To: design team
Subject: robotic studio camera pedestal

Three regional news stations want unmanned cameras, and we have promised them the first four units within eight months. We need a free-roaming robotic pedestal with a rising column and a motorised pan and tilt head, so that one operator can recall stored shots for a whole studio. After the trial we plan 60 a year.

It must:
- carry a balanced load of 100 kg: camera, box lens, the 15-inch prompter that we deliver with it and any balance weight. Camera and lens each take two 3/8-16 UNC screws from below, 60 mm apart; the optical axis lies 180 mm above that face
- bring the lens down to 1.4 m or lower, with at least 450 mm of height travel at 100 mm/s
- pan through 300 degrees and tilt 20 degrees up and down with the prompter on, both at 60 degrees/s
- travel in any direction at 250 mm/s without turning the picture, on floors that are out by 2 mm under one wheel
- return to a stored shot within 2 arc minutes, and within 10 mm on the floor
- notice a person or set piece 400 mm away on every side
- hold every load when power fails, with emergency stops to ISO 13850 in reach from opposite sides
- stay below 40 dB(A) at 2 m during on-air moves

Limits:
- 900 mm doors, with the outside cables unplugged
- 400 kg with full load, for the studios' goods lifts
- the stations' rack supply: 48 V and 1,200 W, by cable
- a head that detaches on the trade's four 3/8-16 UNC screws on a 110 mm circle, because we will also sell it for fixed mounts

The aim is a works cost of €35,000 without camera and lens. A small machine-building shop with two fitters will build it. Tooling for the whole product may cost €10,000.

**Design reasoning**

The hard case is a full load at full height. Payload is 100 kg, I expect about 48 kg of head, and the moving part of the column adds about 22 kg. So 170 kg, or 1,670 N, goes up and down. The complete robot comes to 293 kg with a usual camera load of 58 kg, and to 335 kg with 100 kg.

**Rolling without turning the picture**

Two fixed drive wheels would be cheapest, but such a base must turn before it can go sideways, and that winds up the supply cable. Four steered and driven wheels would do the job; two do it as well. Each unit costs two geared servos, two amplifiers and a slip ring, so the €35,000 decides for two, on opposite corners, with swivel casters on the others.

Four wheels on a floor that is 2 mm out could lift a driven one. I therefore let one caster float 3 mm each way on a spring that carries 650 N. With the weight over the middle of the base, the other caster carries as much, which leaves (3,286 − 1,300) / 2 = 993 N on each driven wheel.

Each driven wheel is 150 mm across, with a polyurethane tyre. A 150 W gearmotor gives 6.4 N m, doubled by a 32:64 belt; I rate the wheel at 12 N m, or 160 N at the floor. The pair's 320 N compares with about 66 N of rolling drag and 100 N to accelerate at 0.3 m/s². Turning a 50 mm tyre on the spot takes about 0.6 × 993 × 0.05 / 4 = 7 N m. Steering gives 15 N m through an 80:24 belt. A slip ring above each hollow steering spindle feeds the wheel motor.

The wheels stand on a square of 491 mm. On one of 441 mm, a push of about 300 N at full lens height could tip the robot; the extra 25 mm on each side adds about 3,286 × 0.025 / 1.775 = 46 N. That is about as far as doors and bumper allow. Across its flats the base measures about 750 mm, and the head overhangs by 392 mm from the pan axis to its sockets. Turned the best way, the whole robot needs about 770 mm of doorway.

**Raising 170 kg from a low start**

Counterweights are the quiet, traditional answer, but they would add another 170 kg and bring the robot to just over 500 kg. I use two 600 N gas struts and a 25 × 5 mm ball screw. At full load the screw is left with at most 470 N. The 400 W motor gives 1.27 × 40/24 × 2π/0.005 × 0.88 = 2,340 N, and 3,000 rpm gives 150 mm/s.

A low lens leaves no height for an outer guide around a 500 mm stroke. So a fixed aluminium mast stands inside the rising stage, on a floor plate hung through the chassis to 20 mm above the studio floor. The rails are 660 mm long. The stroke leaves 160 mm for two carriages on each, only 80 mm between centres. That is the column's soft spot.

**Tilting about the load's own centre**

A flat head with the camera above its axle is simple. With the load's centre 150 mm above the axle, 20 degrees of tilt asks 100 × 9.81 × 0.15 × sin 20° = 50 N m. If I hang the load so that its centre lies on the axis, a 10 mm error asks 10 N m. A yoke would hold it from both sides but put an arm on each side of the camera. I choose a single post and accept the overhang.

Payload and cradle, about 110 kg, hang 172 mm from the first tilt bearing: 186 N m. The 35 mm alloy steel spindle with its 16 mm bore has a section modulus of 4,025 mm³, so it sees 46 MPa. Two tapered roller bearings carry it. The same hub and spindle serve the steering, so the shop makes three of each per robot.

To balance the load, the slide shifts 200 mm lengthwise and a jack screw moves the bed 120 mm in height. A 12 kg steel block behind offsets the prompter; it counts toward the 100 kg.

Pan and tilt share one drive: 25:1 gearhead, 18:45 belt, and a steel pinion of 17 teeth on an acetal wheel of 102, 375:1 in all. The 4 N m at the gearhead becomes 60 N m before losses, and I rate the axis at 45. A full load of about 12 kg m² then reaches 90 degrees/s in about 0.4 s. Steel wheels would want grease over a studio floor; acetal runs dry. Play would spoil a stored shot, so each wheel is split and springs turn its halves apart with 15 N m. The worst tooth load at rated torque is (45 + 15) / 0.102 = 588 N, about 30 MPa at the root of a 22 mm face. A 16-bit absolute sensor on each axis resolves 20 arc seconds.

**Plate, sheet and catalogue parts**

A cast base or an extruded stage would be stiff and neat, but patterns and dies would eat the tooling money and the eight months. The chassis is laser-cut 12 mm steel. The stage is aluminium plates screwed at the edges, with grooves to locate the shelf and bridge inside it. Drums, covers and trays are cut and bent or rolled 2 mm steel; head covers and prompter hoods are aluminium sheet. The two motor domes are nylon powder prints, the only domed covers. Gears are hobbed from acetal blanks. Motors, belts, bearings, rails, screw, struts and casters are bought.

**Power, cables and stopping**

All axes at rated torque and speed deliver about 640 W. At 70% efficiency that is 914 W. The 12 V converter adds about 165 W, and the 48 V logic up to 96 W.

Each of the two stop channels runs through both buttons and holds one of two contactors in series. Brakes close when power drops. The lift brake holds 2 × 40/24 × 2π/0.005 = 4,190 N. Encoders stay powered, so a stop loses no position.

Camera and head cables hang outside in loops, which give pan and lift their slack. Clamps at deck and slide take the pull off the plugs there.

**Building and servicing**

The fitters mount the wheel units under the chassis, build the column aside and hang it in, then add trays, deck, drums and covers. The head arrives bolted from below to the stage top. That plate is screwed in from the sides, so head and plate lift off together and the four UNC screws are then in reach. The struts press on their own bridge, so this plate comes off unloaded. A new lift belt is the bad job: the column has to come down out of the chassis.

**Check against the brief**

- Payload 100 kg: met for the lift, 2,340 N against 470, and for the tilt spindle, whose 46 MPa, even trebled by a notch, stays below the 300 MPa or so that alloy steel bears in fatigue. Not shown for the gears: an emergency stop brakes with up to 6 × 2.5 × 6 = 90 N m, which with the springs makes about 52 MPa at the root, and acetal yields at about 65. Fatigue and creep have to be worked out, and the face widened or the brake weakened to suit. The column's short guide is to be tested under load. The camera and lens screws are as given.
- Lens height: met. The lowest is 1,275 mm, or 1,335 with the load set highest; travel is 500 mm between the buffers and about 480 between the limit switches, at 150 mm/s.
- Pan: met, 359 degrees at 90 degrees/s. It has no hard stop and relies on its sensor, so a fault could tear the cables: a stop or limit switch outside the 300 degrees must be added.
- Tilt: met as set, 22 degrees down and 25 up. The speed is 90 degrees/s, but over the last 15 degrees before each stop the drive has to slow down, which at full load takes about 57 N m of its 70 N m peak. The stops must be set again whenever the balance changes, and a load set lower or further back may get less than 20 degrees. Its angle has to be worked out and, if short, the tilt axis raised; the lens height leaves 65 mm for that.
- Travel: met, 314 mm/s in any direction, with 3 mm of float.
- Stored shots, 2 arc minutes and 10 mm: to be tested. Three floor sensors correct wheel drift over a marked target. Across the 560 mm between opposite ones, 2 arc minutes is 0.33 mm; whether they repeat that well has to be worked out first.
- Obstacles at 400 mm: missed on the cable side and at both ends of the camera. Eight sensors reach 500 mm from the base, but the prompter overhangs it by about 275 mm and the rear bar by about 225, and four sensors face our own cables and must be set to between 120 and 350 mm. There is no bumper. One must go round the base, wired to the stop channels; prompter and rear bar need sensors of their own, and the cables a path out of those four sensors' view, which has to be worked out.
- Holding without power: met with the lift belt whole, missed if it breaks: the brake sits ahead of it, and a full load would sink under up to 470 N. A second power-off brake must act on the ball screw itself, and close when screw and motor fall out of step; room for it has to be found. The tilt brake holds 90 N m, against 10 for a 10 mm error.
- Emergency stops: missed on height. There is one button at each of two opposite sides of the deck, but the deck is only 450 mm high, where ISO 13850 advises 600 or more. Both must be raised on posts that clear the prompter and the head's 12 V lead, which hangs to about 590 mm with the stage down and swings round with the pan; where lead and posts can go has to be worked out. Conformity is then to be tested.
- Noise: to be tested. The gearheads are the doubtful part, and must give way to quieter ones if they are too loud.
- Door: met, 770 mm. The base is about 750 across, which leaves up to 75 mm a side for the bumper and some play. Once closed, the two 9 N m wheel brakes hold back 2 × 9 × 2 / 0.075 = 480 N and stop 335 kg from 314 mm/s in 34 mm; whether the bumper gives enough for that and for their delay is to be tested.
- Mass: met, 335 kg, which leaves 65 kg for the changes asked for here.
- Supply: met, about 775 W before brakes and contactor coils, with a full load going up and every other axis at its rating. With the lift at its rating too it would be 1,175 W, but a full load takes only a fifth of that force. Peaks must not coincide.
- Head mount: met, four 3/8-16 UNC screws on 110 mm.
- Time: not shown. Four units in eight months, then 60 a year, which leaves two fitters under a week for each, need a build plan with hours.
- Cost: not costed, nor is the tooling; both need a priced list of parts, hours and tools. Two driven corners, shared hubs and drives, and no moulds or patterns serve it.

Two more points need trials. A hard start away from the sprung caster, or a hard stop toward it, uses up its 3 mm and sways the lens about 15 mm, hence the 0.3 m/s² ramp. And I estimate that a push of about 350 N at full lens height could still tip the robot. That stays open: ballast low in the base, out of the 65 kg left, has to be worked out before release.

The model that follows has no bumper, no sensors on prompter and rear bar, no cable path out of the sensors' view, no second lift brake, no raised stop buttons and no stop or limit switch for pan. They protect people and cables, so no unit can go to a station until all are in.

design.py (build123d, millimetres) builds the pieces and their assembly, and ends with product, the parts list, where each made piece names the folder of its shop programs. Part 1 of 5:

FILE: design.py
"""Free-roaming robotic studio pedestal with a post head, a covered camera and a prompter."""

import math
from functools import cache
from typing import NamedTuple

from build123d import *


# ---------------------------------------------------------------- fasteners
UNC = 9.525  # 3/8-16 UNC, the camera and head standard
PITCH = {3: 0.5, 4: 0.7, 5: 0.8, 6: 1, 8: 1.25, 10: 1.5, UNC: 25.4 / 16}
CLEAR = {3: 3.4, 4: 4.5, 5: 5.5, 6: 6.6, 8: 9, 10: 11, UNC: 10.5}
CAP_HEAD = {3: 5.5, 4: 7, 5: 8.5, 6: 10, 8: 13, UNC: 14.3}
COUNTERBORE = {3: 6.5, 4: 8, 5: 10, 6: 11, 8: 15, UNC: 16}
SOCKET = {3: 2.5, 4: 3, 5: 4, 6: 5, 8: 6, UNC: 7.94}
SPACER = {3: (5.5, 6), 4: (7, 8), 6: (10, 10)}  # across flats, length of the stud
PLAIN_WASHER = {4: (4.3, 9, 0.8), 5: (5.3, 10, 1), 6: (6.4, 12, 1.6)}  # ISO 7089: bore, outside, thickness
RIBBED_WASHER, WIDE_WASHER = {5: (5.3, 9, 0.6), 6: (6.4, 10, 0.7)}, {5: (5.3, 15, 1.2)}
CLINCH = {3: (4.2, 6.3, 1.5), 4: (5.4, 7.9, 2), 5: (6.4, 8.7, 2)}  # self-clinching nuts: shank, body, height
DOWEL, DOWEL_L, DOWEL_TIGHT, DOWEL_FREE = 6, 20, 5.99, 6.02  # ISO 2338, and the two reamers for it
STANDARD = {"cap": "ISO4762", "button": "ISO7380", "flat": "ISO10642", "set": "ISO4026"}
X, Y, Z = Vector(1, 0, 0), Vector(0, 1, 0), Vector(0, 0, 1)
FLIP = Rot(180, 0, 0)
ON = (Align.CENTER, Align.CENTER, Align.MIN)
UNDER = (Align.CENTER, Align.CENTER, Align.MAX)
CUT = Mode.SUBTRACT


class Screws(NamedTuple):
    """A set of like screws. Each place is the face under a head, z out of the work; grip is what lies between head and thread."""

    kind: str
    m: float
    length: float
    grip: float
    places: list
    sunk: float = 0
    washer: tuple = ()

    def at(self, *frames):
        return self._replace(places=[frame * place for frame in frames for place in self.places])

    def down(self, depth):
        return [place * Pos(0, 0, -depth) for place in self.places]

    def on(self, washers):
        """The same screws, each lifted by a washer."""
        washer = washers[self.m]
        return self._replace(grip=self.grip + washer[2], places=self.down(-washer[2]), washer=washer)


class Spacers(NamedTuple):
    """A set of hexagon spacers, each with a stud at its foot and a thread in its top."""

    m: float
    length: float
    places: list

    def at(self, *frames):
        return self._replace(places=[frame * place for frame in frames for place in self.places])

    def studs(self):
        return Screws("stud", self.m, SPACER[self.m][1], 0, self.places)

    def screws(self, kind, length, grip):
        return Screws(kind, self.m, length, grip, [place * Pos(0, 0, self.length + grip) for place in self.places])


def facing(way, points):
    return [Location(Plane(point, z_dir=way)) for point in points]


def above(points, z):
    return [Pos(x, y, z) for x, y in points]


def below(points, z):
    return [Pos(x, y, z) * FLIP for x, y in points]


def polar(radius, angle):
    return radius * math.cos(math.radians(angle)), radius * math.sin(math.radians(angle))


def ring_of(count, diameter, start=0):
    return [polar(diameter / 2, start + 360 * k / count) for k in range(count)]


def both(size):
    return -size, size


def grid(xs, ys):
    return [(x, y) for x in xs for y in ys]


def radial(radius, angles, z):
    return [Rot(0, 0, angle) * Pos(radius, 0, z) * Rot(0, 90, 0) for angle in angles]


# ---------------------------------------------------------------- belts and gears
BELT_PITCH, BELT_W, BELT_T, PITCH_LINE = 5, 15, 1.7, 0.57  # HTD 5M in polyurethane with steel cords, good for 57 N a tooth in mesh
WHEEL_BELT, STEER_BELT, LIFT_BELT = (460, 32, 64), (780, 24, 80), (340, 24, 40)  # length, teeth, teeth
PAN_BELT, TILT_BELT = (475, 18, 45), (375, 18, 45)
MODULE, PINION_TEETH, GEAR_TEETH, BACKLASH = 2, 17, 102, 0.1
GEAR_W, GEAR_BORE, GEAR_PCD, GEAR_SLEEVE, GEAR_CENTRES = 22, 110, 134, 7, MODULE * (PINION_TEETH + GEAR_TEETH) / 2
GEAR_SEAT = GEAR_BORE - 0.1
# Pan and tilt have split gears: three springs turn the loose half against the fixed one with 15 N m, so that both flanks of the pinion bear
LOOSE_W, LOOSE_WEB, LOOSE_PLAY, LOOSE_RECESS, LOOSE_HOLE = 10, 5, 0.2, 146, 7.8
SPLIT = math.degrees(BACKLASH / (MODULE * GEAR_TEETH / 2))  # each half stands so far off the middle of the pinion's gap
GEAR_SPRING, SPRING_POCKET = (1.6, 12, 6, 28, 22), (16, 24, 6.2)  # wire, outside, coils, free, fitted; wide, long, deep
SPRING_SEATS = [Rot(0, 0, 30 + 120 * k) * Pos(84, 0, GEAR_W) for k in range(3)]
LOOSE_TURN, SETTING_HOLE = Rot(0, 0, 2 * SPLIT), (0, 88, 4.1)  # a pin through both halves holds the teeth in line while they are meshed


def pulley_r(teeth):
    return teeth * BELT_PITCH / (2 * math.pi) - PITCH_LINE


def centres(belt):
    length, small, large = belt
    free = length - (small + large) * BELT_PITCH / 2
    return (free + math.sqrt(free**2 - 8 * (pulley_r(large) - pulley_r(small)) ** 2)) / 4


# ---------------------------------------------------------------- servos: 60 mm flange, 50 pilot, four M5 on 70
SERVO_W, SERVO_PILOT, SERVO_SHAFT, SERVO_SHAFT_L = 60, 50, 14, 36
SERVO_HOLES = ring_of(4, 70, 45)
WHEEL_SERVO_L, STEER_SERVO_L, LIFT_SERVO_L, HEAD_SERVO_L, SERVO_CAN, LIFT_CAN = 160, 116, 250, 156, 57, 70
BELT_FROM_FACE, PULLEY_END = 20, 38
MOTOR_PLATE, MOTOR_POSTS = (94, 76, 12), grid(both(39), both(28))
SERVO_WAY, SERVO_HOLE, POST_HOLE = 52, 7, 8.4  # each motor shifts 1 mm either way, to tension its belt
MOTOR_SCREWS = Screws("cap", 5, 20, 12, above(SERVO_HOLES, 12))
TENSION_SCREWS = MOTOR_SCREWS.on(PLAIN_WASHER)
PULLEY_SCREW = Screws("button", 5, 12, 2, [Pos(0, 0, PULLEY_END)]).on(RIBBED_WASHER)

# ---------------------------------------------------------------- base
CORNER_R, SKEW = 347.4, -67.5  # the square of wheels stands turned against the column
CHASSIS_Z, STEEL_T, SHEET = 250, 12, 2
CHASSIS_TOP = CHASSIS_Z + STEEL_T
DRUM_R, DRUM_Z, DRUM_ARC = 124, 40, 99
GUARD_Z, GUARD_H, GUARD_ARC, GUARD_SETTING, GUARD_SCREW_Z = 10, 85, 92, 28, 66
BAY_R, BAY_HALF, BAY_RETURN = 353, 143, 323
OPENING = (-186, 156, -100, 100)
CORNERS = [Rot(0, 0, SKEW + 90 * k) * Pos(CORNER_R, 0, 0) for k in range(4)]
BAYS = [Rot(0, 0, SKEW - 45 + 90 * k) for k in range(4)]
SQUARE = CORNER_R / math.sqrt(2)
REAR_BAY = BAYS[1]
CAPS = [corner * Rot(0, 0, -90 - SKEW) * Pos(0, 0, CHASSIS_TOP) for corner in CORNERS]
CAP_FLAT, CAP_H, TOP_CAP_D, TOP_CAP_H, TOP_CAP_WALL, STRAP_H = 101, 102, 92, 26, 4, 14
POD, POD_H, DOME_D, DOME_H, DOME_CROWN = (216, 328, -88, 88), 72, 108, 58, 24
POD_GATE, POD_NOTCH = (60, 46), (38, 36)  # the pod is drawn off outward, past its motor and cables
PANEL_BOX, PANEL_BOX_H, PANEL_WAY = (200, 355, -96, 96), 172, CHASSIS_TOP + 110
BAY_WAY, WAY_D = (305, -58), 32  # cable way through the chassis in each bay
TRAY_R, TRAY_HALF, TRAY_Z, TRAY_FLANGE, TRAY_LIP, FLOOR_SENSOR_R = 212, 76, 22, 28, 90, 280
TRAY_NECK = (56, 212)  # half width and height from which a tray is cut back, for the steering belt
BOARD_W, BOARD_L, BOARD_T, BOARD_LIFT = 70, 100, 1.6, 12
BOARD_HOLES = grid(both(30), both(45))
BOARD_PLUGS = {"supply": (-14, 40), "load": (13, 40), "bus": (-14, -42), "signal": (13, -42)}  # upright headers
POWER_W, POWER_L, POWER_HOLES, PLUG_H = 80, 136, grid((-22, 34), both(62)), 12
OUTLETS = {name: (33, 5 - 16 * k) for k, name in enumerate(("lift", "head drives", "far bay", "near bay"))}
POWER_PLUGS = {"inlet": (18, 60), "contactors": (8, 22), "dump": (8, -59), "converter": (-4, 59), "camera": (-33, 25), "head logic": (-19.5, 34), "base logic": (-19.5, 23),
               "front stop": (-33, 11), "rear stop": (-20, 11), "coils": (-30, 0), "lamps": (-8, 11), **OUTLETS}
MAIN_FUSE, PLUG_PEGS = (21.6, 42), grid((0, 16), [19.7])  # the pegs are those of the contactors' header
CONTACTOR, DUMP_RESISTOR = (38, 62, 56, (24, 90)), (15, 50, 15, (29, 50))  # body and foot
PROXIMITY_D, BAY_SENSOR, DRUM_SENSOR_Z = 18, (-73, 166), 236
DECK_W, DECK_Z, DECK_T = 540, 440, 10
DECK_TOP = DECK_Z + DECK_T
UPRIGHT_W, DECK_WALL_W, UPRIGHT_T = 150, 310, 12
UPRIGHTS = [Pos(x, y, CHASSIS_TOP) * Rot(0, 0, 90) for x, y in ((170, 0), (-194, 25))]
DECK_WALLS = above(grid([-25], both(140)), CHASSIS_TOP)
STOP_BUTTONS, STOP_THREAD = [(-225, -125), (242, 242)], 22
JUNCTION, JUNCTION_H, SOCKET_Z = (182, 242, 0, 210), 62, 30
PLUGS = {"umbilical": (62, 52, 32), "loop": (122, 32, 24), "head": (165, 22, 16)}  # place, body, panel thread
BRACKET, CABLE_BRACKET_T, CLAMP_W = [(240, 20), (385, 20), (385, 230), (280, 230), (240, 190)], 6, 24
CLAMPS = {"umbilical": (40, 52, 58, 65), "loop": (24, 36, 36, 45), "head": (11, 22, 26, 35)}  # cable, screw centres, height, screw length
CLAMPS_AT = {"umbilical": Pos(368, 60, DECK_Z), "loop": Pos(356, 215, DECK_Z) * Rot(0, 0, 90), "head": Pos(308, 215, DECK_Z) * Rot(0, 0, 90)}
DECK_WAYS, LID_WAY, BIGHT_SLOT = [(212, 100, 36), (120, 80, 24)], (40, -110, 16), (28, 132, -117, -96)
FRONT_GUARD, REAR_GUARD, GUARD_HALF, GUARD_WAY = (-186.5, -156), (159, 105), 134, (100, 405)  # web and end of the flanges; they close the storey that the stage passes
TRAY_WAY, PANEL_WAYS, CAP_WAY_D, BACK_WAY = (70, 44), ((55, 50), (-79, 22)), 30, (-135, -62, 18)
LAMPS, LAMP_Z, LAMP_THREAD = (-32, -16, 0, 16), 148, 10
HOOK_AT, HOOK_ARM, HOOK_LEAN, HOOK_DROP, HOOK_CRANK, HOOK_ARM_T, HOOK_T = (52, 360), 112, 24, 92, 14, 5, 3

DRUM_SCREWS = Screws("button", 4, 10, SHEET, radial(DRUM_R + SHEET, (-75, 0, 75), CHASSIS_Z + STEEL_T / 2))
GUARD_SCREWS = Screws("button", 4, 8, SHEET, radial(DRUM_R + 2 * SHEET, (-68, -25, 25, 68), GUARD_SCREW_Z))
BAY_SCREWS = Screws("button", 4, 10, SHEET, facing(X, [(BAY_R + SHEET, s, CHASSIS_Z + STEEL_T / 2) for s in both(82)]))
LIP_SCREWS = Screws("button", 4, 8, SHEET, facing(X, [(BAY_R + SHEET, s, TRAY_LIP - 12) for s in both(55)]))
SPARE_SCREWS = Screws("button", 4, 8, 0, facing(X, [(BAY_R + SHEET, s, 125) for s in both(56)]))  # they close the threads for accessories
SPARE_BOX_SCREW = SPARE_SCREWS._replace(places=facing(X, [(PANEL_BOX[1], -59, 384)]))
BAY_SENSORS, DRUM_SENSORS = facing(X, [(BAY_R + SHEET, *BAY_SENSOR)]), radial(DRUM_R + SHEET, [0], DRUM_SENSOR_Z)
TRAY_SCREWS = Screws("cap", 5, 16, STEEL_T, above(grid([TRAY_R + 18], both(40)), CHASSIS_TOP))
CAP_SPACERS = Spacers(4, CAP_H - SHEET, above([polar(82, angle) for angle in both(60)], 0))  # both clear of the deck, so that a cap lifts and draws off outward
TOP_CAP_HOLES = grid([0], both(32))
TOP_CAP_SCREWS = Screws("button", 4, 35, TOP_CAP_H + SHEET, above(TOP_CAP_HOLES, CAP_H + TOP_CAP_H + SHEET))
POD_SPACERS = Spacers(4, POD_H - SHEET, above(grid([272], both(74)), CHASSIS_TOP))
PANEL_BACK_SCREWS = Screws("button", 4, 10, SHEET, above(grid([PANEL_BOX[0] + 13], both(30)), CHASSIS_TOP + SHEET))
PANEL_BOX_SPACERS = Spacers(4, PANEL_BOX_H - SHEET, POD_SPACERS.places)
UPRIGHT_HOLES = grid(both(UPRIGHT_W / 2 - 30), [0])
DECK_WALL_HOLES = grid(both(DECK_WALL_W / 2 - 35), [0])
DECK_HOLES = [tuple((frame * Pos(x, y)).position)[:2] for frames, points in ((UPRIGHTS, UPRIGHT_HOLES), (DECK_WALLS, DECK_WALL_HOLES)) for frame in frames for x, y in points]
UPRIGHT_SCREWS = Screws("cap", 6, 25, STEEL_T, below(DECK_HOLES, CHASSIS_Z))
DECK_SCREWS = Screws("flat", 6, 25, DECK_T, above(DECK_HOLES, DECK_TOP))
JUNCTION_SPACERS = Spacers(4, JUNCTION_H - SHEET, above(grid([205], (16, 194)), DECK_TOP))
BOARD_SPACERS = Spacers(3, BOARD_LIFT, above(BOARD_HOLES, -BOARD_LIFT))
TRAY_BOARDS = [Pos(TRAY_R + SHEET + BOARD_LIFT, s, 155) * Location(Plane.YZ) for s in both(38)]
POWER_BOARD = REAR_BAY * Pos(247, 0, CHASSIS_TOP + BOARD_LIFT)
POWER_SPACERS = BOARD_SPACERS._replace(places=above(POWER_HOLES, -BOARD_LIFT)).at(POWER_BOARD)
CONTACTORS = [Pos(PANEL_BOX[0] + SHEET, s, 382) * Location(Plane.YZ) for s in (-32, 10)]
CONTACTOR_SCREWS = Screws("button", 4, 8, 3, above(grid([0], both(38)), 3))
DUMP_AT, DUMP_SCREWS = REAR_BAY * Pos(308, 22, CHASSIS_TOP), Screws("button", 3, 10, 3, above([(10.7, 19.8), (-10.7, -19.8)], 3))
BRACKET_SCREWS = Screws("flat", 6, 16, DECK_T, above(grid([258], (30, 96, 146, 186)), DECK_TOP))
CLAMP_SCREWS = {name: Screws("cap", 6, length, height + 1.6, above(grid([0], both(apart / 2)), height + 1.6), washer=PLAIN_WASHER[6]) for name, (_, apart, height, length) in CLAMPS.items()}
HOOK_ARM_AT = Pos(PANEL_BOX[1], *HOOK_AT) * Location(Plane.YZ) * Rot(0, 0, HOOK_LEAN)
HOOK_DROP_AT = HOOK_ARM_AT * Pos(0, -HOOK_ARM, HOOK_ARM_T) * Rot(0, 0, -HOOK_LEAN)
HOOK_ARM_SCREWS = Screws("button", 4, 10, HOOK_ARM_T, above([(0, 0), (0, -40)], HOOK_ARM_T))
HOOK_SCREW = Screws("button", 4, 8, HOOK_T, [Pos(0, 0, HOOK_T)]).on(PLAIN_WASHER)

# ---------------------------------------------------------------- hub and spindle, shared by steering and tilt
HUB_SPIGOT, HUB_FLANGE, HUB_BARREL, HUB_L, HUB_SEAT, HUB_FLANGE_T = 90, 130, 80, 65, 8, 12
TAPER, SHAFT_GRIP, SEAT_GRIP = (35, 62, 18), 0.01, 0.02  # 32007, on k6 and in N7
NILOS, NILOS_D = 0.3, 59
SPINDLE_BORE, SPINDLE_FLANGE, SPINDLE_FACE, SPINDLE_PILOT, SPINDLE_L, NUT_Z = 16, 80, -11, 20, 100, 90
SPINDLE_HOLES, SPINDLE_KEY, SPINDLE_KEY_Z = ring_of(6, 62), (10, 8, 22), 77
SPINDLE_DOWEL = Pos(0, 31, -1)
HUB_SCREWS = Screws("cap", 8, 25, HUB_FLANGE_T, above(ring_of(4, 110, 45), HUB_SEAT + HUB_FLANGE_T))
HUB_Z = CHASSIS_TOP - HUB_SEAT
CORNER_HUBS = [cap * Pos(0, 0, -HUB_SEAT) for cap in CAPS]

# ---------------------------------------------------------------- wheel units and casters
WHEEL_D, WHEEL_W, RIM_D, AXLE_BEARING = 150, 50, 110, (20, 42, 12)  # 6004
CHEEK_IN, CHEEK_T, CHEEK_W, CHEEK_NOSE, FORK_Z, FORK_T = 46, 14, 120, 34, 214, 12
AXLE_Z, AXLE_END, AXLE_SHOULDER, AXLE_PULLEY_END = WHEEL_D / 2, 78, 26, 83
WHEEL_KEY, AXLE_KEY, AXLE_KEY_Z = (6, 6, 36), (6, 6, 14), 69
STEER_PULLEY_W = HUB_Z + SPINDLE_FACE - FORK_Z - FORK_T
TURRETS = [corner * Rot(0, 0, -SKEW) for corner in CORNERS[::2]]
AXLE = Pos(0, 0, AXLE_Z) * Rot(-90, 0, 0)
WHEEL_SERVO = Pos(0, CHEEK_IN, AXLE_Z + centres(WHEEL_BELT)) * Rot(-90, 0, 0)
STEER_R = 272
STEER_S = SQUARE - math.sqrt(centres(STEER_BELT) ** 2 - (STEER_R - SQUARE) ** 2)
STEER_SERVOS = [bay * Pos(STEER_R, STEER_S, CHASSIS_TOP) * FLIP for bay in BAYS[::2]]
DOME_AT = Pos(STEER_R, STEER_S, CHASSIS_TOP + POD_H)
DOME_SCREWS = Screws("button", 4, 10, SHEET, below(grid([0], both(46)), -SHEET))
WHEEL_MOTOR_SCREWS = Screws("button", 5, 25, CHEEK_T, above(SERVO_HOLES, CHEEK_T)).on(PLAIN_WASHER).at(WHEEL_SERVO)
CHEEK_SCREWS = Screws("cap", 6, 20, 5.5, above(grid(both(52), both(CHEEK_IN + CHEEK_T / 2)), FORK_Z + 5.5), FORK_T - 5.5)
CHEEK_DOWELS = above(grid(both(39), both(CHEEK_IN + CHEEK_T / 2)), FORK_Z)
LEAD_CHANNEL, MOTOR_SOCKET = (14, 9), Pos(0, -35, 16 - WHEEL_SERVO_L)
MOTOR_HEADER, MOTOR_PLUG, PLUG_NOSE, LATCH = (15.6, 7.4, 10), (12.8, 8.2, 8), (12, 5.4, 7), (3.4, 1, 0.6)  # Micro-Fit 3.0 with 8 ways: wide, thick, long; the latch's width, thickness and barb
FORK_SCREWS = Screws("cap", 6, 30, 5.5 + STEER_PULLEY_W, below(SPINDLE_HOLES, FORK_Z + FORK_T - 5.5), FORK_T - 5.5)
AXLE_SCREW = Screws("button", 6, 16, AXLE_PULLEY_END - AXLE_END, [Pos(0, 0, AXLE_PULLEY_END)]).on(RIBBED_WASHER)
SLIP_RING_SCREWS = Screws("button", 3, 8, 3, above(ring_of(2, 50, 135), CAP_H + 3))
SLIP_ROTOR, SLIP_LEAD, CAP_WAY = (12, 24), polar(33, 225), Rot(0, 0, 240) * Pos(CAP_FLAT, 28, 22) * Rot(0, 90, 0)
INDEX_R, INDEX_Z, BRACKET_T = 68, 70, 3
COLLAR_D, INDEX_FLAT, INDEX_GAP, INDEX_L = 55, 23, 1, 50
INDEX_SCREWS = Screws("button", 4, 10, BRACKET_T, above(grid([INDEX_R + 18], both(7)), BRACKET_T))
CASTER_D, CASTER_W, CASTER_TRAIL, CASTER_H, CASTER_STEM, STEM_TOP, SWIVEL_D = 125, 40, 35, 160, 16, 302, 70
# The base stands on both drive wheels and the left caster; the right one follows the floor by 3 each way, on a spring that carries 650 N
CASTER_TRAVEL, CASTER_SPRING, CASTER_BUSH = 3, (6, 56, 5, 101, 70), (18, 20)
CASTERS = [Pos(corner.position) for corner in CORNERS[1::2]]
CASTER_AXLE = Pos(-CASTER_TRAIL, 0, CASTER_D / 2) * Rot(-90, 0, 0)

# ---------------------------------------------------------------- column
STROKE, RAISED = 500, 155
FLOOR_Z, FLOOR_PLATE = 20, (-180, 165, -118, 118)
FLOOR_TOP = FLOOR_Z + STEEL_T
WELL_X, WELL_Y, WELL_HOLES = (-150, 140), 112, (-125, -5, 115)
MAST_X, MAST_W, MAST_D, MAST_WALL, MAST_H, MAST_CAP_T, BUFFER_T = -100, 120, 110, 12, 676, 6, 8
RAIL_W, RAIL_H, RAIL_L, RAIL_PITCH, RAIL_SEAT = 20, 17.5, 660, 60, 54  # size 20 profile rail
CARRIAGE_W, CARRIAGE_L, CARRIAGE_H, CARRIAGE_Z = 44, 78, 30, (41, 121)
CARRIAGE_HOLES, CARRIAGE_THREAD = grid(both(16), both(18)), 6
STAGE_X, STAGE_HALF, STAGE_H, WALL_T, END_T, DADO = (-182, 76), 96, 700, 12, 6, 2  # the stage top stays clear of the mast cap while the lower buffers give
STAGE_IN = STAGE_HALF - WALL_T
STAGE_Z = FLOOR_TOP + BUFFER_T + RAISED
STAGE = Pos(0, 0, STAGE_Z)
SHELF_Z, SHELF_T, SHELF_X, TOP_T, BELT_GATE = 120, 20, -29, 20, (80, 76)
BRIDGE_Z = 640  # the struts bear on a bridge of their own, so the stage top and the head come off unloaded
SCREW_X, SCREW_D, SCREW_LEAD, SCREW_TOP, SCREW_SHOULDER, SCREW_NUT = 30, 25, 5, 674, 74, (40, 51, 62, 10)  # 25 x 5 ball screw
THRUST, THRUST_Z, SCREW_HOUSING = (17, 40, 17.5), 14, (70, 35)  # 3203
SMALL_KEY, SCREW_KEY_Z = (5, 5, 14), 62
STRUTS, STRUT_D, STRUT_L, STRUT_ROD, STRUT_ROD_L, STRUT_STUD = grid([SCREW_X], both(58)), 28, 570, 14, 635, 31
BOX_X, BOX_HALF, BOX_TOP, LID_T, WIPER_T, WIPER_GRIP = (-194, 170), 130, 643, 6, 3, 0.6
MAST = Pos(MAST_X, 0, FLOOR_TOP)
SCREW = Pos(SCREW_X, 0, FLOOR_TOP)
RAILS = [Rot(0, 0, a) * Pos(0, -RAIL_SEAT, BUFFER_T) * Rot(90, 0, 0) for a in (0, 180)]
CARRIAGES = [Pos(MAST_X, 0, z) * Rot(0, 0, a) * Pos(0, -RAIL_SEAT, 0) * Rot(90, 0, 0) for a in (0, 180) for z in CARRIAGE_Z]
LIFT_SPACERS = Spacers(6, 80, above(MOTOR_POSTS, 0)).at(SCREW * Pos(centres(LIFT_BELT), 0, 0) * Rot(0, 0, 90))
LIFT_SERVO = SCREW * Pos(centres(LIFT_BELT), 0, LIFT_SPACERS.length + MOTOR_PLATE[2]) * Rot(0, 0, 90) * FLIP
LIMITS = [Pos(MAST_W / 2, 0, BUFFER_T + SHELF_Z + SHELF_T / 2 + z) * Location(Plane.YZ) for z in (0, STROKE)]
BUFFERS = [Pos(MAST_X, y, FLOOR_TOP) for y in both(STAGE_HALF - 6)] + [MAST * Pos(0, y, MAST_H - BUFFER_T) for y in both(70)]
CONVERTER = Pos(122, -20, DECK_TOP)

WELL_SCREWS = Screws("cap", 6, 25, STEEL_T, above(grid(WELL_HOLES, [0]), CHASSIS_TOP))
FLOOR_SCREWS = Screws("cap", 6, 25, STEEL_T, below(grid(WELL_HOLES, [0]), FLOOR_Z))
WELLS = [Pos(0, y, 0) for y in both(WELL_Y)]
MAST_HOLES = grid(both((MAST_W - MAST_WALL) / 2), both(30)) + grid(both(32), both((MAST_D - MAST_WALL) / 2))
MAST_SCREWS = Screws("cap", 6, 30, STEEL_T, below(MAST_HOLES, -STEEL_T))
MAST_CAP_SCREWS = Screws("flat", 6, 20, MAST_CAP_T, above(MAST_HOLES[4:], MAST_H + MAST_CAP_T))
RAIL_SCREWS = Screws("cap", 5, 20, 9, above([(0, RAIL_PITCH * (k + 0.5)) for k in range(RAIL_L // RAIL_PITCH)], 9), RAIL_H - 9)
CARRIAGE_SCREWS = Screws("cap", 5, 12, 6.5, above(CARRIAGE_HOLES, CARRIAGE_H + 6.5), WALL_T - 6.5).at(*CARRIAGES)
LIMIT_SCREWS = Screws("cap", 3, 12, 4.5, above(grid(both(12), [0]), 4.5), 3.5)
HOUSING_SCREWS = Screws("cap", 6, 25, STEEL_T, below(ring_of(4, 56, 45), -STEEL_T))
MAST_DOWELS, HOUSING_DOWELS = below(grid(both((MAST_W - MAST_WALL) / 2), [0]), 0), below(ring_of(2, 56), 0)
NUT_SCREWS = Screws("cap", 6, 25, SCREW_NUT[3], below(ring_of(4, 51, 45), -SCREW_NUT[3]))
NUT_AT = Pos(SCREW_X, 0, SHELF_Z)


def through_sides(m, length, grip, half, points):
    return Screws("flat", m, length, grip, [place for side in (-1, 1) for place in facing(Y * side, [(x, side * half, z) for x, z in points])])


def through_ends(m, length, grip, ends, points):
    return Screws("flat", m, length, grip, [place for side, x in zip((-1, 1), ends) for place in facing(X * side, [(x, y, z) for y, z in points])])


GUARD_WALL_SCREWS = [through_sides(4, 16, UPRIGHT_T, GUARD_HALF + UPRIGHT_T, grid([end + math.copysign(10, web - end)], (300, 400)))._replace(kind="button") for web, end in (FRONT_GUARD, REAR_GUARD)]
SHELF_SCREWS, BRIDGE_SCREWS = [through_sides(6, 25, WALL_T - DADO, STAGE_HALF, grid((-12, x), [z + SHELF_T / 2])) for x, z in ((58, SHELF_Z), (46, BRIDGE_Z))]
SPARE_STAGE_SCREWS = through_sides(5, 10, 3.2, STAGE_HALF, [(48, 528)])
LEAD_D, LEAD_SCREW = 8, Screws("cap", 4, 25, 18, [Pos(0, 12, 18)], 2)  # the head's 12 V lead hangs between two clamps, as a U that rolls up and down with the lift
STAGE_CLAMP_Z = 668  # a finger has room between this clamp and the lid when the stage is down
STAGE_CLAMP = Pos(LID_WAY[0], -STAGE_HALF, STAGE_CLAMP_Z) * Rot(90, 0, 0) * Rot(0, 0, 90)
TOP_SCREWS = through_sides(6, 25, WALL_T - DADO, STAGE_HALF, grid((-150, -50, 50), [STAGE_H - TOP_T / 2]))
END_SCREWS = through_ends(4, 16, END_T, STAGE_X, grid(both(STAGE_HALF - WALL_T / 2), range(25, STAGE_H, 155)))
HEAD_BOLTS = Screws("cap", UNC, 25.4, 9.5, below(ring_of(4, 110, 45), STAGE_H - 9.5), TOP_T - 9.5)  # four 3/8-16 on 110
BOX_MID = BOX_HALF - WALL_T / 2
BOX_HOLES = grid((-150, 126), [0])
BOX_FOOT_SCREWS = Screws("cap", 5, 20, DECK_T, below(BOX_HOLES, DECK_Z))
LID_SCREWS = Screws("flat", 4, 16, LID_T, above(BOX_HOLES, BOX_TOP))
BOX_SIDES = [Pos(0, -BOX_MID, 0), Pos(sum(BOX_X), BOX_MID, 0) * Rot(0, 0, 180)]
BOX_CLAMP = Pos(120, WALL_T / 2, 590) * Rot(-90, 0, 0) * Rot(0, 0, -90)
BOX_END_SCREWS = through_ends(4, 16, END_T, BOX_X, grid(both(BOX_MID), (DECK_TOP + 25, BOX_TOP - LID_T - 45)))
EARTH_SCREW = Screws("button", 5, 20, 0, facing(-Y, [(-178, -WALL_T / 2, BOX_TOP - 22)]))
CONVERTER_SCREWS = Screws("button", 4, 10, 3, above(grid([0], both(62)), 3))

# ---------------------------------------------------------------- head; "out" is measured from the pan axis toward the post
PAN_POSE, HEAD_HALF, TILT_Z = 6, 120, 445
HEAD = STAGE * Pos(0, 0, STAGE_H) * Rot(0, 0, PAN_POSE)
RING_D, RING_H, RING_SHOWN, RING_RECESS = 150, 42, 36, (84, 45)
CROSSED, CROSSED_Z, CROSSED_SPLIT = (55, 120, 15), 71, 85  # RU85
PAN_PLATE_Z, PLATE_T, PAN_PLATE_OUT, PAN_TOP = 83, 20, 305, 175
PAN_DECK = PAN_PLATE_Z + PLATE_T
POST_IN, POST_T, DRIVE_OUT, ARCH_OUT, SIDE_T, SERVO_RECESS = 155, 15, 220, 272, 10, 5
POST_HALF = HEAD_HALF - SIDE_T
LOWER_COVER = [(307, 83), (375, 83), (375, 281), (355, 341), (314, 341)]  # out, z
UPPER_COVER = [(311, 342), (296, 370), (296, 425), (275, 475)]
COVER_OUT = LOWER_COVER[1][0]
PANEL, PANEL_RIM, BUSH, FUSE_THREAD = (-63, 105, 91, 190), 10, 7, 12
PANEL_PLUGS, PANEL_BUTTONS, PANEL_KNOB, PANEL_LAMPS = grid((-38, 80), [120]), grid((-2, 17, 36, 55), [168]) + [(8, 126)], (38, 126), grid((-42, -30), [168])
VENT, FUSE_AT = (-95, 106, 172), (42, 222)
BELT_WAY, CABLE_WAY, WAY_H = (20, 92), (-62, -18), 30
PINION_BEARING, PINION_W, PINION_NECK, PINION_END, HEAD_PULLEY = (15, 35, 15.9), 34, 8, 39, (24, 43)  # 3202
PINION_KEY_Z, DRIVE_X, MAGNET = 29, 55, (10, 5)
PAN_PINION_Y = -math.sqrt(GEAR_CENTRES**2 - DRIVE_X**2)
PAN_MESH = math.degrees(math.atan2(PAN_PINION_Y, DRIVE_X))
PAN_PINION = Pos(DRIVE_X, PAN_PINION_Y, PAN_PLATE_Z)
PAN_SPACERS = Spacers(6, 30, above(MOTOR_POSTS, 0)).at(Pos(DRIVE_X, PAN_PINION_Y - centres(PAN_BELT), PAN_DECK))
PAN_SERVO = Pos(DRIVE_X, PAN_PINION_Y - centres(PAN_BELT), PAN_DECK + PAN_SPACERS.length + MOTOR_PLATE[2]) * FLIP
TILT_HUB = Pos(0, HUB_SEAT - POST_IN - POST_T, TILT_Z) * Rot(90, 0, 0)
TILT_PINION = Pos(0, -DRIVE_OUT, TILT_Z - GEAR_CENTRES) * Rot(-90, 0, 0)
TILT_SERVO = Pos(-DRIVE_X, SERVO_RECESS - DRIVE_OUT, TILT_Z - GEAR_CENTRES - math.sqrt(centres(TILT_BELT) ** 2 - DRIVE_X**2)) * Rot(-90, 0, 0)
GEAR_HUB_Z, GEAR_HUB_T, GEAR_HUB_D, NUT_CUP = HUB_L + 1, 7, 146, 70
TILT_GEAR_Z = GEAR_HUB_Z + 1 + LOOSE_W + GEAR_W
GEAR_TURN = [angle % (360 / GEAR_TEETH) - SPLIT for angle in (PAN_MESH, 90)]  # a tooth points at each pinion
PAN_GEAR = Pos(0, 0, RING_H) * Rot(0, 0, GEAR_TURN[0])
TILT_GEAR = Pos(0, 0, TILT_GEAR_Z) * FLIP * Rot(0, 0, GEAR_TURN[1])
# The tilt stops are set with the arch off, after balancing, 2 degrees short of where the load would touch; each has a switch that the striker covers from 15 degrees ahead of it,
# where the amplifier starts the ramp that halts the drive just short of the buffer
DRIVE_FACE = DRIVE_OUT - POST_IN - POST_T + HUB_SEAT  # the drive plate's outer face, along the tilt hub
TILT_RANGE, TILT_LEAST, TILT_SET = 45, 8, {"down": 22, "up": -25}
STRIKER_T, STRIKER_RING, STRIKER_W, STOP_R, STOP_D, STOP_T, STOP_BUFFER = 6, (83, 116), 30, 95, 26, 8, 36
STOP_SLOT, STOP_BOLT, TAB_T, TAB_W, SWITCH_AHEAD, SWITCH_L = 9, (8, 30), 3, 20, 44, 30
STOP_LEAD = math.degrees(math.asin((STRIKER_W + STOP_BUFFER) / 2 / STOP_R))
SWITCH_LEAD = 2 * math.degrees(math.asin(SWITCH_AHEAD / 2 / STOP_R))
STOPS = [Rot(0, 0, 90 + tilt + math.copysign(STOP_LEAD, tilt)) * Pos(STOP_R, 0, DRIVE_FACE) * Rot(0, 0, -math.copysign(90 + SWITCH_LEAD / 2, tilt)) for tilt in TILT_SET.values()]  # x points at the switch
BRIDGE_T, BRIDGE_POSTS = 3, Spacers(4, 50, above(grid(both(85), [-73]), DRIVE_FACE))
BRIDGE_FACE = DRIVE_FACE + BRIDGE_POSTS.length + BRIDGE_T
HEAD_BOARDS = [Pos(x, -16, PAN_DECK + BOARD_LIFT) for x in (-73, 0, 73)]
SENSORS = [Pos(0, 0, PAN_DECK), TILT_HUB * Pos(0, 0, BRIDGE_FACE)]
MAGNET_TIP = 3  # gap between a magnet and the face that its sensor is screwed to

GEAR_SCREWS = Screws("button", 5, 35, GEAR_W + LOOSE_WEB, above(ring_of(6, GEAR_PCD), GEAR_W + LOOSE_WEB)).on(PLAIN_WASHER)
STRIKER_SCREWS = Screws("flat", 5, 20, STRIKER_T, below(ring_of(6, 98), GEAR_HUB_Z - STRIKER_T))
CROSSED_SINK = (9.5, 5.4)  # the outer ring is counterbored, the inner ring tapped M5
INNER_RING_SCREWS = Screws("cap", 5, 40, CROSSED_Z - RING_RECESS[1], below(ring_of(8, 65, 22.5), RING_RECESS[1] - CROSSED_Z))
OUTER_RING_SCREWS = Screws("cap", 5, 20, CROSSED[2] - CROSSED_SINK[1], below(ring_of(8, 105, 22.5), CROSSED_SINK[1]))
CROSSED_AT = Pos(0, 0, CROSSED_Z)
RETAINER_SCREWS = Screws("button", 5, 10, 0, below(grid(both(23), [0]), 0)).on(WIDE_WASHER)
PINION_SCREW = Screws("button", 5, 12, HEAD_PULLEY[1] - PINION_END, [Pos(0, 0, HEAD_PULLEY[1])]).on(RIBBED_WASHER)
POST_MID, DRIVE_MID = POST_IN + POST_T / 2, DRIVE_OUT - PLATE_T / 2
SIDE_LEVELS = (150, 280, 420)
POST_SIDE_SCREWS = through_ends(6, 25, SIDE_T, both(HEAD_HALF), grid([-POST_MID - 1], SIDE_LEVELS))
DRIVE_SIDE_SCREWS = through_ends(6, 25, SIDE_T, both(HEAD_HALF), grid([-DRIVE_MID], (125,) + SIDE_LEVELS[1:]))
FOOT_SIDE_SCREWS = through_ends(6, 25, SIDE_T, both(HEAD_HALF), grid((-180, -215, -262), [PAN_PLATE_Z + PLATE_T / 2]))
POST_FOOT_SCREWS = Screws("cap", 6, 35, PLATE_T, below(grid((-76, 0), (-POST_MID, -DRIVE_MID)), PAN_PLATE_Z))
SKIRT_SCREWS = Screws("button", 4, 10, SHEET, radial(HEAD_HALF, (45, 135), PAN_PLATE_Z + PLATE_T / 2) + through_ends(4, 10, SHEET, both(HEAD_HALF), [(-125, PAN_PLATE_Z + PLATE_T / 2)]).places)
PAN_LID_SPACERS = Spacers(4, PAN_TOP - SHEET - PAN_DECK, above(grid(both(102), [-142]) + [(0, 96)], PAN_DECK))
PAN_FLOOR_SPACERS = Spacers(4, PAN_PLATE_Z - RING_SHOWN - SHEET, below(grid(both(76), [-245]) + [(0, 111)], PAN_PLATE_Z))
ARCH_SCREWS = Screws("button", 4, 10, SHEET, [Pos(0, -out, TILT_Z) * Rot(0, a, 0) * Pos(0, 0, HEAD_HALF) for out in (POST_MID, DRIVE_MID) for a in both(55)])
LOWER_COVER_SCREWS = Screws("button", 4, 10, SHEET, facing(-Y, [(x, -COVER_OUT, z) for x, z in grid(both(HEAD_HALF - SIDE_T / 2), (108, 195, 268))]))
UPPER_COVER_SCREWS = Screws("button", 4, 10, SHEET, facing(-Y, [(x, -UPPER_COVER[1][0], 398) for x in both(HEAD_HALF - SIDE_T / 2)]))
ON_COVER = Pos(0, -COVER_OUT, 0) * Rot(90, 0, 0)
ON_PANEL = ON_COVER * Pos(0, 0, SHEET)
PANEL_SCREWS = Screws("button", 3, 6, SHEET, above(grid((PANEL[0] + 5, PANEL[1] - 5), (PANEL[2] + 5, PANEL[3] - 5)), SHEET))
SENSOR_SCREWS = Screws("button", 3, 6, 3, above(grid(both(15), [0]), 3))
NAME_SLOPE = math.degrees(math.atan2(LOWER_COVER[2][0] - LOWER_COVER[3][0], LOWER_COVER[3][1] - LOWER_COVER[2][1]))
NAME_PLATE, NAME_AT = (236, 54, 0.8), Pos(0, -COVER_OUT, LOWER_COVER[2][1]) * Rot(90 - NAME_SLOPE, 0, 0) * Pos(0, 31, 0)

# ---------------------------------------------------------------- cradle and load, from the tilt axis
CRADLE = HEAD * Pos(0, 0, TILT_Z)
CRADLE_OUT = POST_IN + POST_T - HUB_SEAT + SPINDLE_FACE
CRADLE_FACE, CRADLE_HALF, CRADLE_Z, LIP, SLIDE_PLAY = CRADLE_OUT - SPINDLE_PILOT, 85, (-100, 70), 3, 0.2
RISER_HALF, RISER_T, RISER_TOP, RISE, RISER_BOLTS = 75, 15, 70, 60, (55, (-35, -5))
RISER_FACE = CRADLE_FACE - RISER_T
CRADLE_LIP, SHOULDER, SHOULDER_HEAD, SHOULDER_THREAD, RISER_SINK, RISER_PLAY = 10, (10, 10), (16, 7), (8, 13), 7.5, 0.2  # ISO 7379 shoulder screws guide the riser
JACK_X, JACK_Y, JACK_D, JACK_L, JACK_EAR, JACK_WASHER = 100, -(CRADLE_OUT + CRADLE_FACE) / 2, 10, 200, (115, 25), (10.5, 18, 1.6)  # the screw that sets the height
PLATFORM_HALF, PLATFORM_FAR, PLATFORM_Z = 110, 95, -130
SLIDE_X, SLIDE_HALF, SLIDE_Z, SLIDE_T, BALANCE = (-265, 420), 75, -105, 15, (-65, 135)
LOAD_Z = SLIDE_Z + SLIDE_T
SLIDE_BOLTS, LEVER_TURNS, BOLT_HEAD, BOLT_NECK = [(85, -50), (-85, 50)], (-60, 90), (16, 7), 10
BOLT_SLOT, GLIDE, GLIDE_T, GLIDE_PROUD = (7.6, BOLT_NECK + 0.4), (208, 42, 7), 2, 0.5  # the slide runs on two PTFE strips that lie in pockets
WEIGHT = (176, 296, -80, 80, -185)
BAR_D, BAR_WALL, BAR_X, BAR_DROP, BAR_SLOPE, BAR_CLAMP_L = 28, 2, (-26, 240), 22, 3, 40
BAR = Pos(340, -SLIDE_HALF - 25, SLIDE_Z + 6) * Rot(0, BAR_SLOPE, 0) * Pos(0, 0, -BAR_DROP)
BAR_JAW, BAR_SLIT, BAR_CLIPS, DEMAND_X = 38, 3, (62, 146), 196
LENS_Z, CAMERA_HALF, CAMERA_X, CAMERA_TOP, LENS_TOP = 90, 110, (122, 422), 215, 228
LENS_RINGS = (-10, -170)  # zoom, focus
FINDER, FINDER_HOOD, FINDER_AT = (200, 92, 76), (86, 100, 84), Pos(325, 0, 305) * Rot(0, 14, 0)
BACK_T, BACK_TOP, PROMPTER_HALF, LENS_WINDOW = 10, 238, 198, 170
BACK_X = SLIDE_X[0] - BACK_T
MONITOR_HALF, MONITOR_FRONT, MONITOR_FRAME_Z, MONITOR_BOTTOM = 175, -574, (-190, -85), -340
ROOF_SLOPE, ROOF_Z, SHROUD_ROOF, HOOD_ROOF = 19, 243, (0, 325), (300, 395)
ROOF = Pos(SLIDE_X[0], 0, ROOF_Z) * Rot(0, ROOF_SLOPE, 0) * Rot(0, 0, 180)  # x runs up the roof toward the presenter
SHROUD_SIDE = [(-328, -22), (-300, -45), (SLIDE_X[0], -45)]
HOOD_SIDE = [(-636, 328), (-408, -134), (-276, -27)]
GLASS_SLOPE, GLASS, GLASS_RAIL, GLASS_BED, GLASS_GRIP = 54, (376, 362, 4), (400, 22, 20), 1.5, 0.2
GLASS_AT = Pos(-419, 0, 141) * Rot(0, GLASS_SLOPE, 0)
GLASS_RAILS = [GLASS_AT * Rot(0, 0, a) * Pos(0, -PROMPTER_HALF, 0) for a in (0, 180)]
TALLY_AT = ROOF * Pos(232, 160, 0)

CRADLE_SCREWS = Screws("cap", 6, 20, 12, below(SPINDLE_HOLES, SPINDLE_FACE - 12), SPINDLE_PILOT - 12).at(Pos(0, 0, -TILT_Z) * TILT_HUB)
RISER_SCREWS = Screws("shoulder", SHOULDER_THREAD[0], SHOULDER[1] + SHOULDER_THREAD[1], SHOULDER[1], facing(Y, [(x, RISER_PLAY - RISER_FACE - RISER_SINK, z) for x, z in grid(both(RISER_BOLTS[0]), RISER_BOLTS[1])]))
RISER_LOCKS = Screws("set", 6, 10, 0, facing(-X, [(-CRADLE_HALF, 4 - CRADLE_FACE, z) for z in (-60, -15)]))
JACK = Pos(JACK_X, JACK_Y, JACK_WASHER[2])
PLATFORM_SCREWS = Screws("cap", 8, 25, 6.5, facing(-Y, [(x, -RISER_FACE - 6.5, (PLATFORM_Z + SLIDE_Z) / 2) for x in (-60, -20, 20, 60)]), RISER_T - 6.5)
WEIGHT_SCREWS = Screws("cap", 8, 20, 6.5, above([(200, 0), (272, 0)], SLIDE_Z + 6.5), SLIDE_T - 6.5)
TRIM_STUD = Screws("set", 8, 25, 10, below([(204, 0)], WEIGHT[4] - 10))
SLIDE_CLAMP = Pos(SLIDE_X[1], -50, SLIDE_Z + SLIDE_T / 2) * Rot(0, 90, 0)
CAMERA_SCREWS = Screws("cap", UNC, 15.9, 5, below([(330, 0), (390, 0)], LOAD_Z - 5), SLIDE_T - 5)  # two 3/8-16
LENS_SCREWS = CAMERA_SCREWS._replace(places=below([(-215, 0), (-155, 0)], LOAD_Z - 5))
BAR_CLAMP_SCREWS = Screws("cap", 6, 35, 24, facing(-Y, [(x, 1, BAR_DROP) for x in both(12)]), 23)
BAR_LEVER = Screws("lever", 6, 42, 22 + BAR_SLIT / 2, facing(-Y, [(0, -22, -28)]))
BACK_SCREWS = Screws("flat", 8, 25, BACK_T, facing(-X, [(BACK_X, y, SLIDE_Z + SLIDE_T / 2) for y in (-55, 0, 55)]))


def into_sides(m, length, grip, half, points):
    return through_sides(m, length, grip, half, points)._replace(kind="button")


SHROUD_SCREWS = into_sides(4, 10, SHEET, PROMPTER_HALF + SHEET, grid([BACK_X + BACK_T / 2 - 1], (20, 110, 200)))
FRAME_SCREWS = into_sides(4, 10, SHEET, MONITOR_HALF + SHEET, grid([BACK_X + BACK_T / 2 - 1], (-165, -110)))
MONITOR_SCREWS = into_sides(5, 10, SHEET, MONITOR_HALF + SHEET, grid((-550, -425, -300), [-177]))
HOOD_SCREWS = Screws("button", 4, 12, 2 * SHEET, facing(-Y, [(x, -2 * SHEET, 0) for x in (-170, 0, 170)]))
CLOTH_SCREWS = Screws("button", 5, 8, 0, facing(X, [(SLIDE_X[0], y, z) for y, z in grid(both(172), (80, 140))]))
MONITOR_SLOPE = [(BACK_X - 2, -182), (-378, MONITOR_BOTTOM)]
MONITOR_BACK = Plane(sum((Vector(x, 0, z) for x, z in MONITOR_SLOPE), Vector()) / 2, x_dir=Y, z_dir=(MONITOR_SLOPE[0][1] - MONITOR_BOTTOM, 0, MONITOR_SLOPE[1][0] - MONITOR_SLOPE[0][0]))
MONITOR_CASE_SCREW = Screws("button", 4, 8, 0, [Location(MONITOR_BACK) * Pos(-90, 0, 0)])
TALLY_SCREWS = Screws("button", 4, 8, 3, above(grid(both(33), [0]), 3))


# ---------------------------------------------------------------- features
def span(x0, x1, y0, y1, radius=0, mode=Mode.ADD):
    """A rectangle of the open sketch, by its limits."""
    with Locations(((x0 + x1) / 2, (y0 + y1) / 2)):
        if radius:
            RectangleRounded(abs(x1 - x0), abs(y1 - y0), radius, mode=mode)
        else:
            Rectangle(abs(x1 - x0), abs(y1 - y0), mode=mode)


def block(x0, x1, y0, y1, z0, z1, mode=Mode.ADD):
    with Locations(((x0 + x1) / 2, (y0 + y1) / 2, (z0 + z1) / 2)):
        Box(abs(x1 - x0), abs(y1 - y0), abs(z1 - z0), mode=mode)


def outline(points, plane=Plane.XY, radius=0):
    with BuildSketch(plane) as sketch:
        Polygon(*points, align=None)
        if radius:
            fillet(sketch.vertices(), radius)
    return sketch.sketch


def half_section(points):
    """The section of a round piece from (diameter, z) or (diameter, z, chamfer) corners."""
    corners = [Vector(p[0] / 2, p[1]) for p in points]
    path = []
    for k, corner in enumerate(corners):
        if len(points[k]) == 3:
            path += [corner + (other - corner).normalized() * points[k][2] for other in (corners[k - 1], corners[(k + 1) % len(corners)])]
        else:
            path.append(corner)
    return outline([(p.X, p.Y) for p in path], Plane.XZ)


def holes(places, diameter, depth, lead_in=0):
    with Locations(*places):
        Cylinder(diameter / 2, depth, align=UNDER, mode=CUT)
        if lead_in:
            Cone(diameter / 2, diameter / 2 + lead_in, lead_in, align=UNDER, mode=CUT)


def clearance(*sets):
    """Through holes for screws, with their counterbores or countersinks."""
    for s in sets:
        holes([place * Pos(0, 0, 0.5) for place in s.places], CLEAR[s.m], s.grip + 1)
        with Locations(*s.places):
            if s.kind == "flat":
                Cone(s.m / 2, 1.12 * s.m, 0.62 * s.m, align=UNDER, mode=CUT)
            if s.sunk:
                Cylinder(COUNTERBORE[s.m] / 2, s.sunk + 0.5, align=ON, mode=CUT)


def tapped(*sets, through=0):
    """Tapped holes for screws: four pitches past the tip, or through a wall of that thickness."""
    for s in sets:
        holes(s.places, s.m, s.grip + through + 0.5 if through else round(s.length + 4 * PITCH[s.m]))


def clinched(*sets):
    """Holes for the clinch nuts that screws find behind a sheet."""
    for s in sets:
        holes(s.down(s.grip - 0.5), CLINCH[s.m][0], SHEET + 1)


def key_place(shaft, key, z):
    return Pos(shaft / 2 - key[1] * 0.6, 0, z) * Location(Plane.YZ)


def keyseat(shaft, key, z):
    """A DIN 6885 seat on the +x side of a shaft."""
    with BuildSketch(Plane(key_place(shaft, key, z))) as seat:
        SlotOverall(key[2], key[0], rotation=90)
    extrude(seat.sketch, key[1], mode=CUT)


def keyway_top(bore, key):
    return bore / 2 + key[1] * 0.4 + 0.3


def keyway(bore, key, z0, z1):
    block(0, keyway_top(bore, key), -key[0] / 2, key[0] / 2, z0, z1, CUT)


def beside(points, distance):
    """The polyline that runs at a distance to the left of another."""
    p = [Vector(*point) for point in points]
    lefts = [Z.cross(b - a).normalized() for a, b in zip(p, p[1:])]
    return [corner + (a + b) * (distance / (1 + a.dot(b))) for corner, a, b in zip(p, lefts[:1] + lefts, lefts + lefts[-1:])]


def bent(points, plane, t=SHEET):
    """The section of a bent strip, inside radius t, with the metal to the left of the line through points."""
    with BuildSketch(plane) as section:
        with BuildLine():
            sides = beside(points, 0), beside(points, t)
            for inner, side in enumerate(sides):
                start = side[0]
                for before, corner, after in zip(side, side[1:], side[2:]):
                    come, go = (corner - before).normalized(), (after - corner).normalized()
                    radius = t if (come.cross(go).Z > 0) == bool(inner) else 2 * t
                    back = radius * math.tan(math.radians(come.get_angle(go)) / 2)
                    Line(start, corner - come * back)
                    start = corner + go * back
                    TangentArc(corner - come * back, start, tangent=come)
                Line(start, side[-1])
            for end in (0, -1):
                Line(sides[0][end], sides[1][end])
        make_face()
    return section.sketch

def folded_box(corners, z, height):
    """A lid with a wall folded down from each edge, open below at z."""
    loop = corners[-1:] + corners + corners[:2]
    top, inside = beside(loop, 2 * SHEET)[1:-1], beside(loop, SHEET)[1:-1]
    extrude(outline([(p.X, p.Y) for p in top[:-1]], Plane.XY.offset(z + height - SHEET)), SHEET)
    for a, b, corner in zip(top, top[1:], inside):
        along = (b - a).normalized()
        wider = (a - corner).dot(along) - 0.2
        plane = Plane(a + Z * z, x_dir=along.cross(Z), z_dir=-along)
        extrude(bent([(2 * SHEET, 0), (2 * SHEET, height), (-SHEET, height)], plane.offset(-1)), 2 - (b - a).length)
        extrude(outline([(SHEET, 0), (2 * SHEET, 0), (2 * SHEET, height - 3 * SHEET), (SHEET, height - 3 * SHEET)], plane.offset(wider)), -(b - a).length - 2 * wider)


def corners_of(x0, x1, y0, y1):
    return [(x0, y0), (x1, y0), (x1, y1), (x0, y1)]


def rolled(radius, half_angle, z):
    """The section of a rolled sheet about +x, by its inside radius."""
    with BuildSketch(Plane.XY.offset(z)) as section:
        with BuildLine():
            arcs = [ThreePointArc(polar(r, -half_angle), (r, 0), polar(r, half_angle)) for r in (radius, radius + SHEET)]
            for end in (0, 1):
                Line(arcs[0] @ end, arcs[1] @ end)
        make_face()
    return section.sketch


def involute_teeth(teeth, z):
    """A hobbed spur gear's outline with a tooth on +x: 20 degrees, root radius 0.38 module."""
    pitch, pressure = MODULE * teeth / 2, math.radians(20)
    base, tip, root, round_r = pitch * math.cos(pressure), pitch + MODULE, pitch - 1.25 * MODULE, 0.38 * MODULE
    half = (math.pi * MODULE / 2 - BACKLASH) / 2
    depth = 1.25 * MODULE - round_r
    side = half + depth * math.tan(pressure) + round_r / math.cos(pressure)

    def flank(r):
        angle = math.acos(min(base / r, 1))
        return polar(r, math.degrees(half / pitch + math.tan(pressure) - pressure - math.tan(angle) + angle))

    def foot(lean):
        along = depth / math.tan(math.radians(lean))
        x, y = pitch - depth - round_r * math.sin(math.radians(lean)), -along - round_r * math.cos(math.radians(lean))
        return polar(math.hypot(x, y), math.degrees(math.atan2(y, x) + (side + along) / pitch))

    form = math.hypot(*foot(20))
    side_points = [foot(90), foot(45), foot(20), flank((form + pitch) / 2), flank(pitch), flank((pitch + tip) / 2), flank(tip)]
    tooth = [(x, -y) for x, y in side_points] + [(tip, 0)] + side_points[::-1] + [polar(root, 180 / teeth)]
    points = [Vector(*point).rotate(Axis.Z, 360 * k / teeth) for k in range(teeth) for point in tooth]
    arcs = [Edge.make_three_point_arc(points[k], points[k + 1], points[(k + 2) % len(points)]) for k in range(0, len(points), 2)]
    return Pos(0, 0, z) * Face(Wire(arcs))


def pulley_teeth(teeth, z):
    with BuildSketch(Plane.XY.offset(z)) as section:
        Circle(pulley_r(teeth))
        with PolarLocations(pulley_r(teeth) - 0.55, teeth):
            Circle(1.55, mode=CUT)
    return section.sketch


# ---------------------------------------------------------------- base pieces
def make_chassis():
    with BuildPart() as part:
        with BuildSketch(Plane.XY.offset(CHASSIS_Z)):
            Rectangle(2 * SQUARE, 2 * SQUARE, rotation=SKEW - 45)
            for turn in (SKEW - 45, SKEW + 45):
                RectangleRounded(2 * BAY_R, 2 * BAY_HALF, 4, rotation=turn)
            with Locations(*CORNERS):
                Circle(DRUM_R)
                Circle(HUB_SPIGOT / 2 + 0.2, mode=CUT)
            span(*OPENING, 4, CUT)
            with Locations(*[bay * Pos(*BAY_WAY) for bay in BAYS[:3]]):
                Circle(WAY_D / 2, mode=CUT)
            with Locations(*[bay * Pos(STEER_R, STEER_S) for bay in BAYS[::2]]):
                Circle(SERVO_WAY / 2, mode=CUT)
        extrude(amount=STEEL_T)
        holes(MOTOR_SCREWS.at(*STEER_SERVOS).places, SERVO_HOLE, STEEL_T)
        clearance(TRAY_SCREWS.at(*BAYS), UPRIGHT_SCREWS, WELL_SCREWS.at(*WELLS))
        tapped(HUB_SCREWS.at(*CORNER_HUBS), CAP_SPACERS.at(*CAPS).studs(), POD_SPACERS.at(*BAYS[:3]).studs(), through=STEEL_T)
        tapped(POWER_SPACERS.studs(), DUMP_SCREWS.at(DUMP_AT), PANEL_BACK_SCREWS.at(REAR_BAY), INDEX_SCREWS.at(*CAPS[::2]), through=STEEL_T)
        tapped(DRUM_SCREWS.at(*CORNERS), BAY_SCREWS.at(*BAYS))
    return part.part


def under_deck(width, frame):
    """A plate that stands between chassis and deck, tapped in both edges."""
    block(*both(width / 2), *both(UPRIGHT_T / 2), 0, DECK_Z - CHASSIS_TOP)
    tapped(UPRIGHT_SCREWS.at(frame.inverse()), DECK_SCREWS.at(frame.inverse()))


def make_upright():
    with BuildPart() as part:
        under_deck(UPRIGHT_W, UPRIGHTS[0])
    return part.part


def make_deck_wall():
    with BuildPart() as part:
        under_deck(DECK_WALL_W, DECK_WALLS[0])
        clearance(*[screws.at(DECK_WALLS[0].inverse()) for screws in GUARD_WALL_SCREWS])
    return part.part


def lift_guard(web, end, screws):
    """A U of sheet that fills the room between chassis, deck and deck walls."""
    side = math.copysign(GUARD_HALF, end - web)
    extrude(bent([(end, side), (web, side), (web, -side), (end, -side)], Plane.XY.offset(CHASSIS_TOP + 0.5)), DECK_Z - CHASSIS_TOP - 1)
    clinched(screws)


def make_front_guard():
    with BuildPart() as part:
        lift_guard(*FRONT_GUARD, GUARD_WALL_SCREWS[0])
    return part.part


def make_rear_guard():
    with BuildPart() as part:
        lift_guard(*REAR_GUARD, GUARD_WALL_SCREWS[1])
        holes(facing(X, [(REAR_GUARD[0], *GUARD_WAY)]), CAP_WAY_D, SHEET)
    return part.part


def make_cable_bracket():
    with BuildPart() as part:
        extrude(outline(BRACKET, Plane.XY.offset(DECK_Z), 5), -CABLE_BRACKET_T)
        tapped(BRACKET_SCREWS, *[CLAMP_SCREWS[name].at(place) for name, place in CLAMPS_AT.items()], through=CABLE_BRACKET_T)
    return part.part
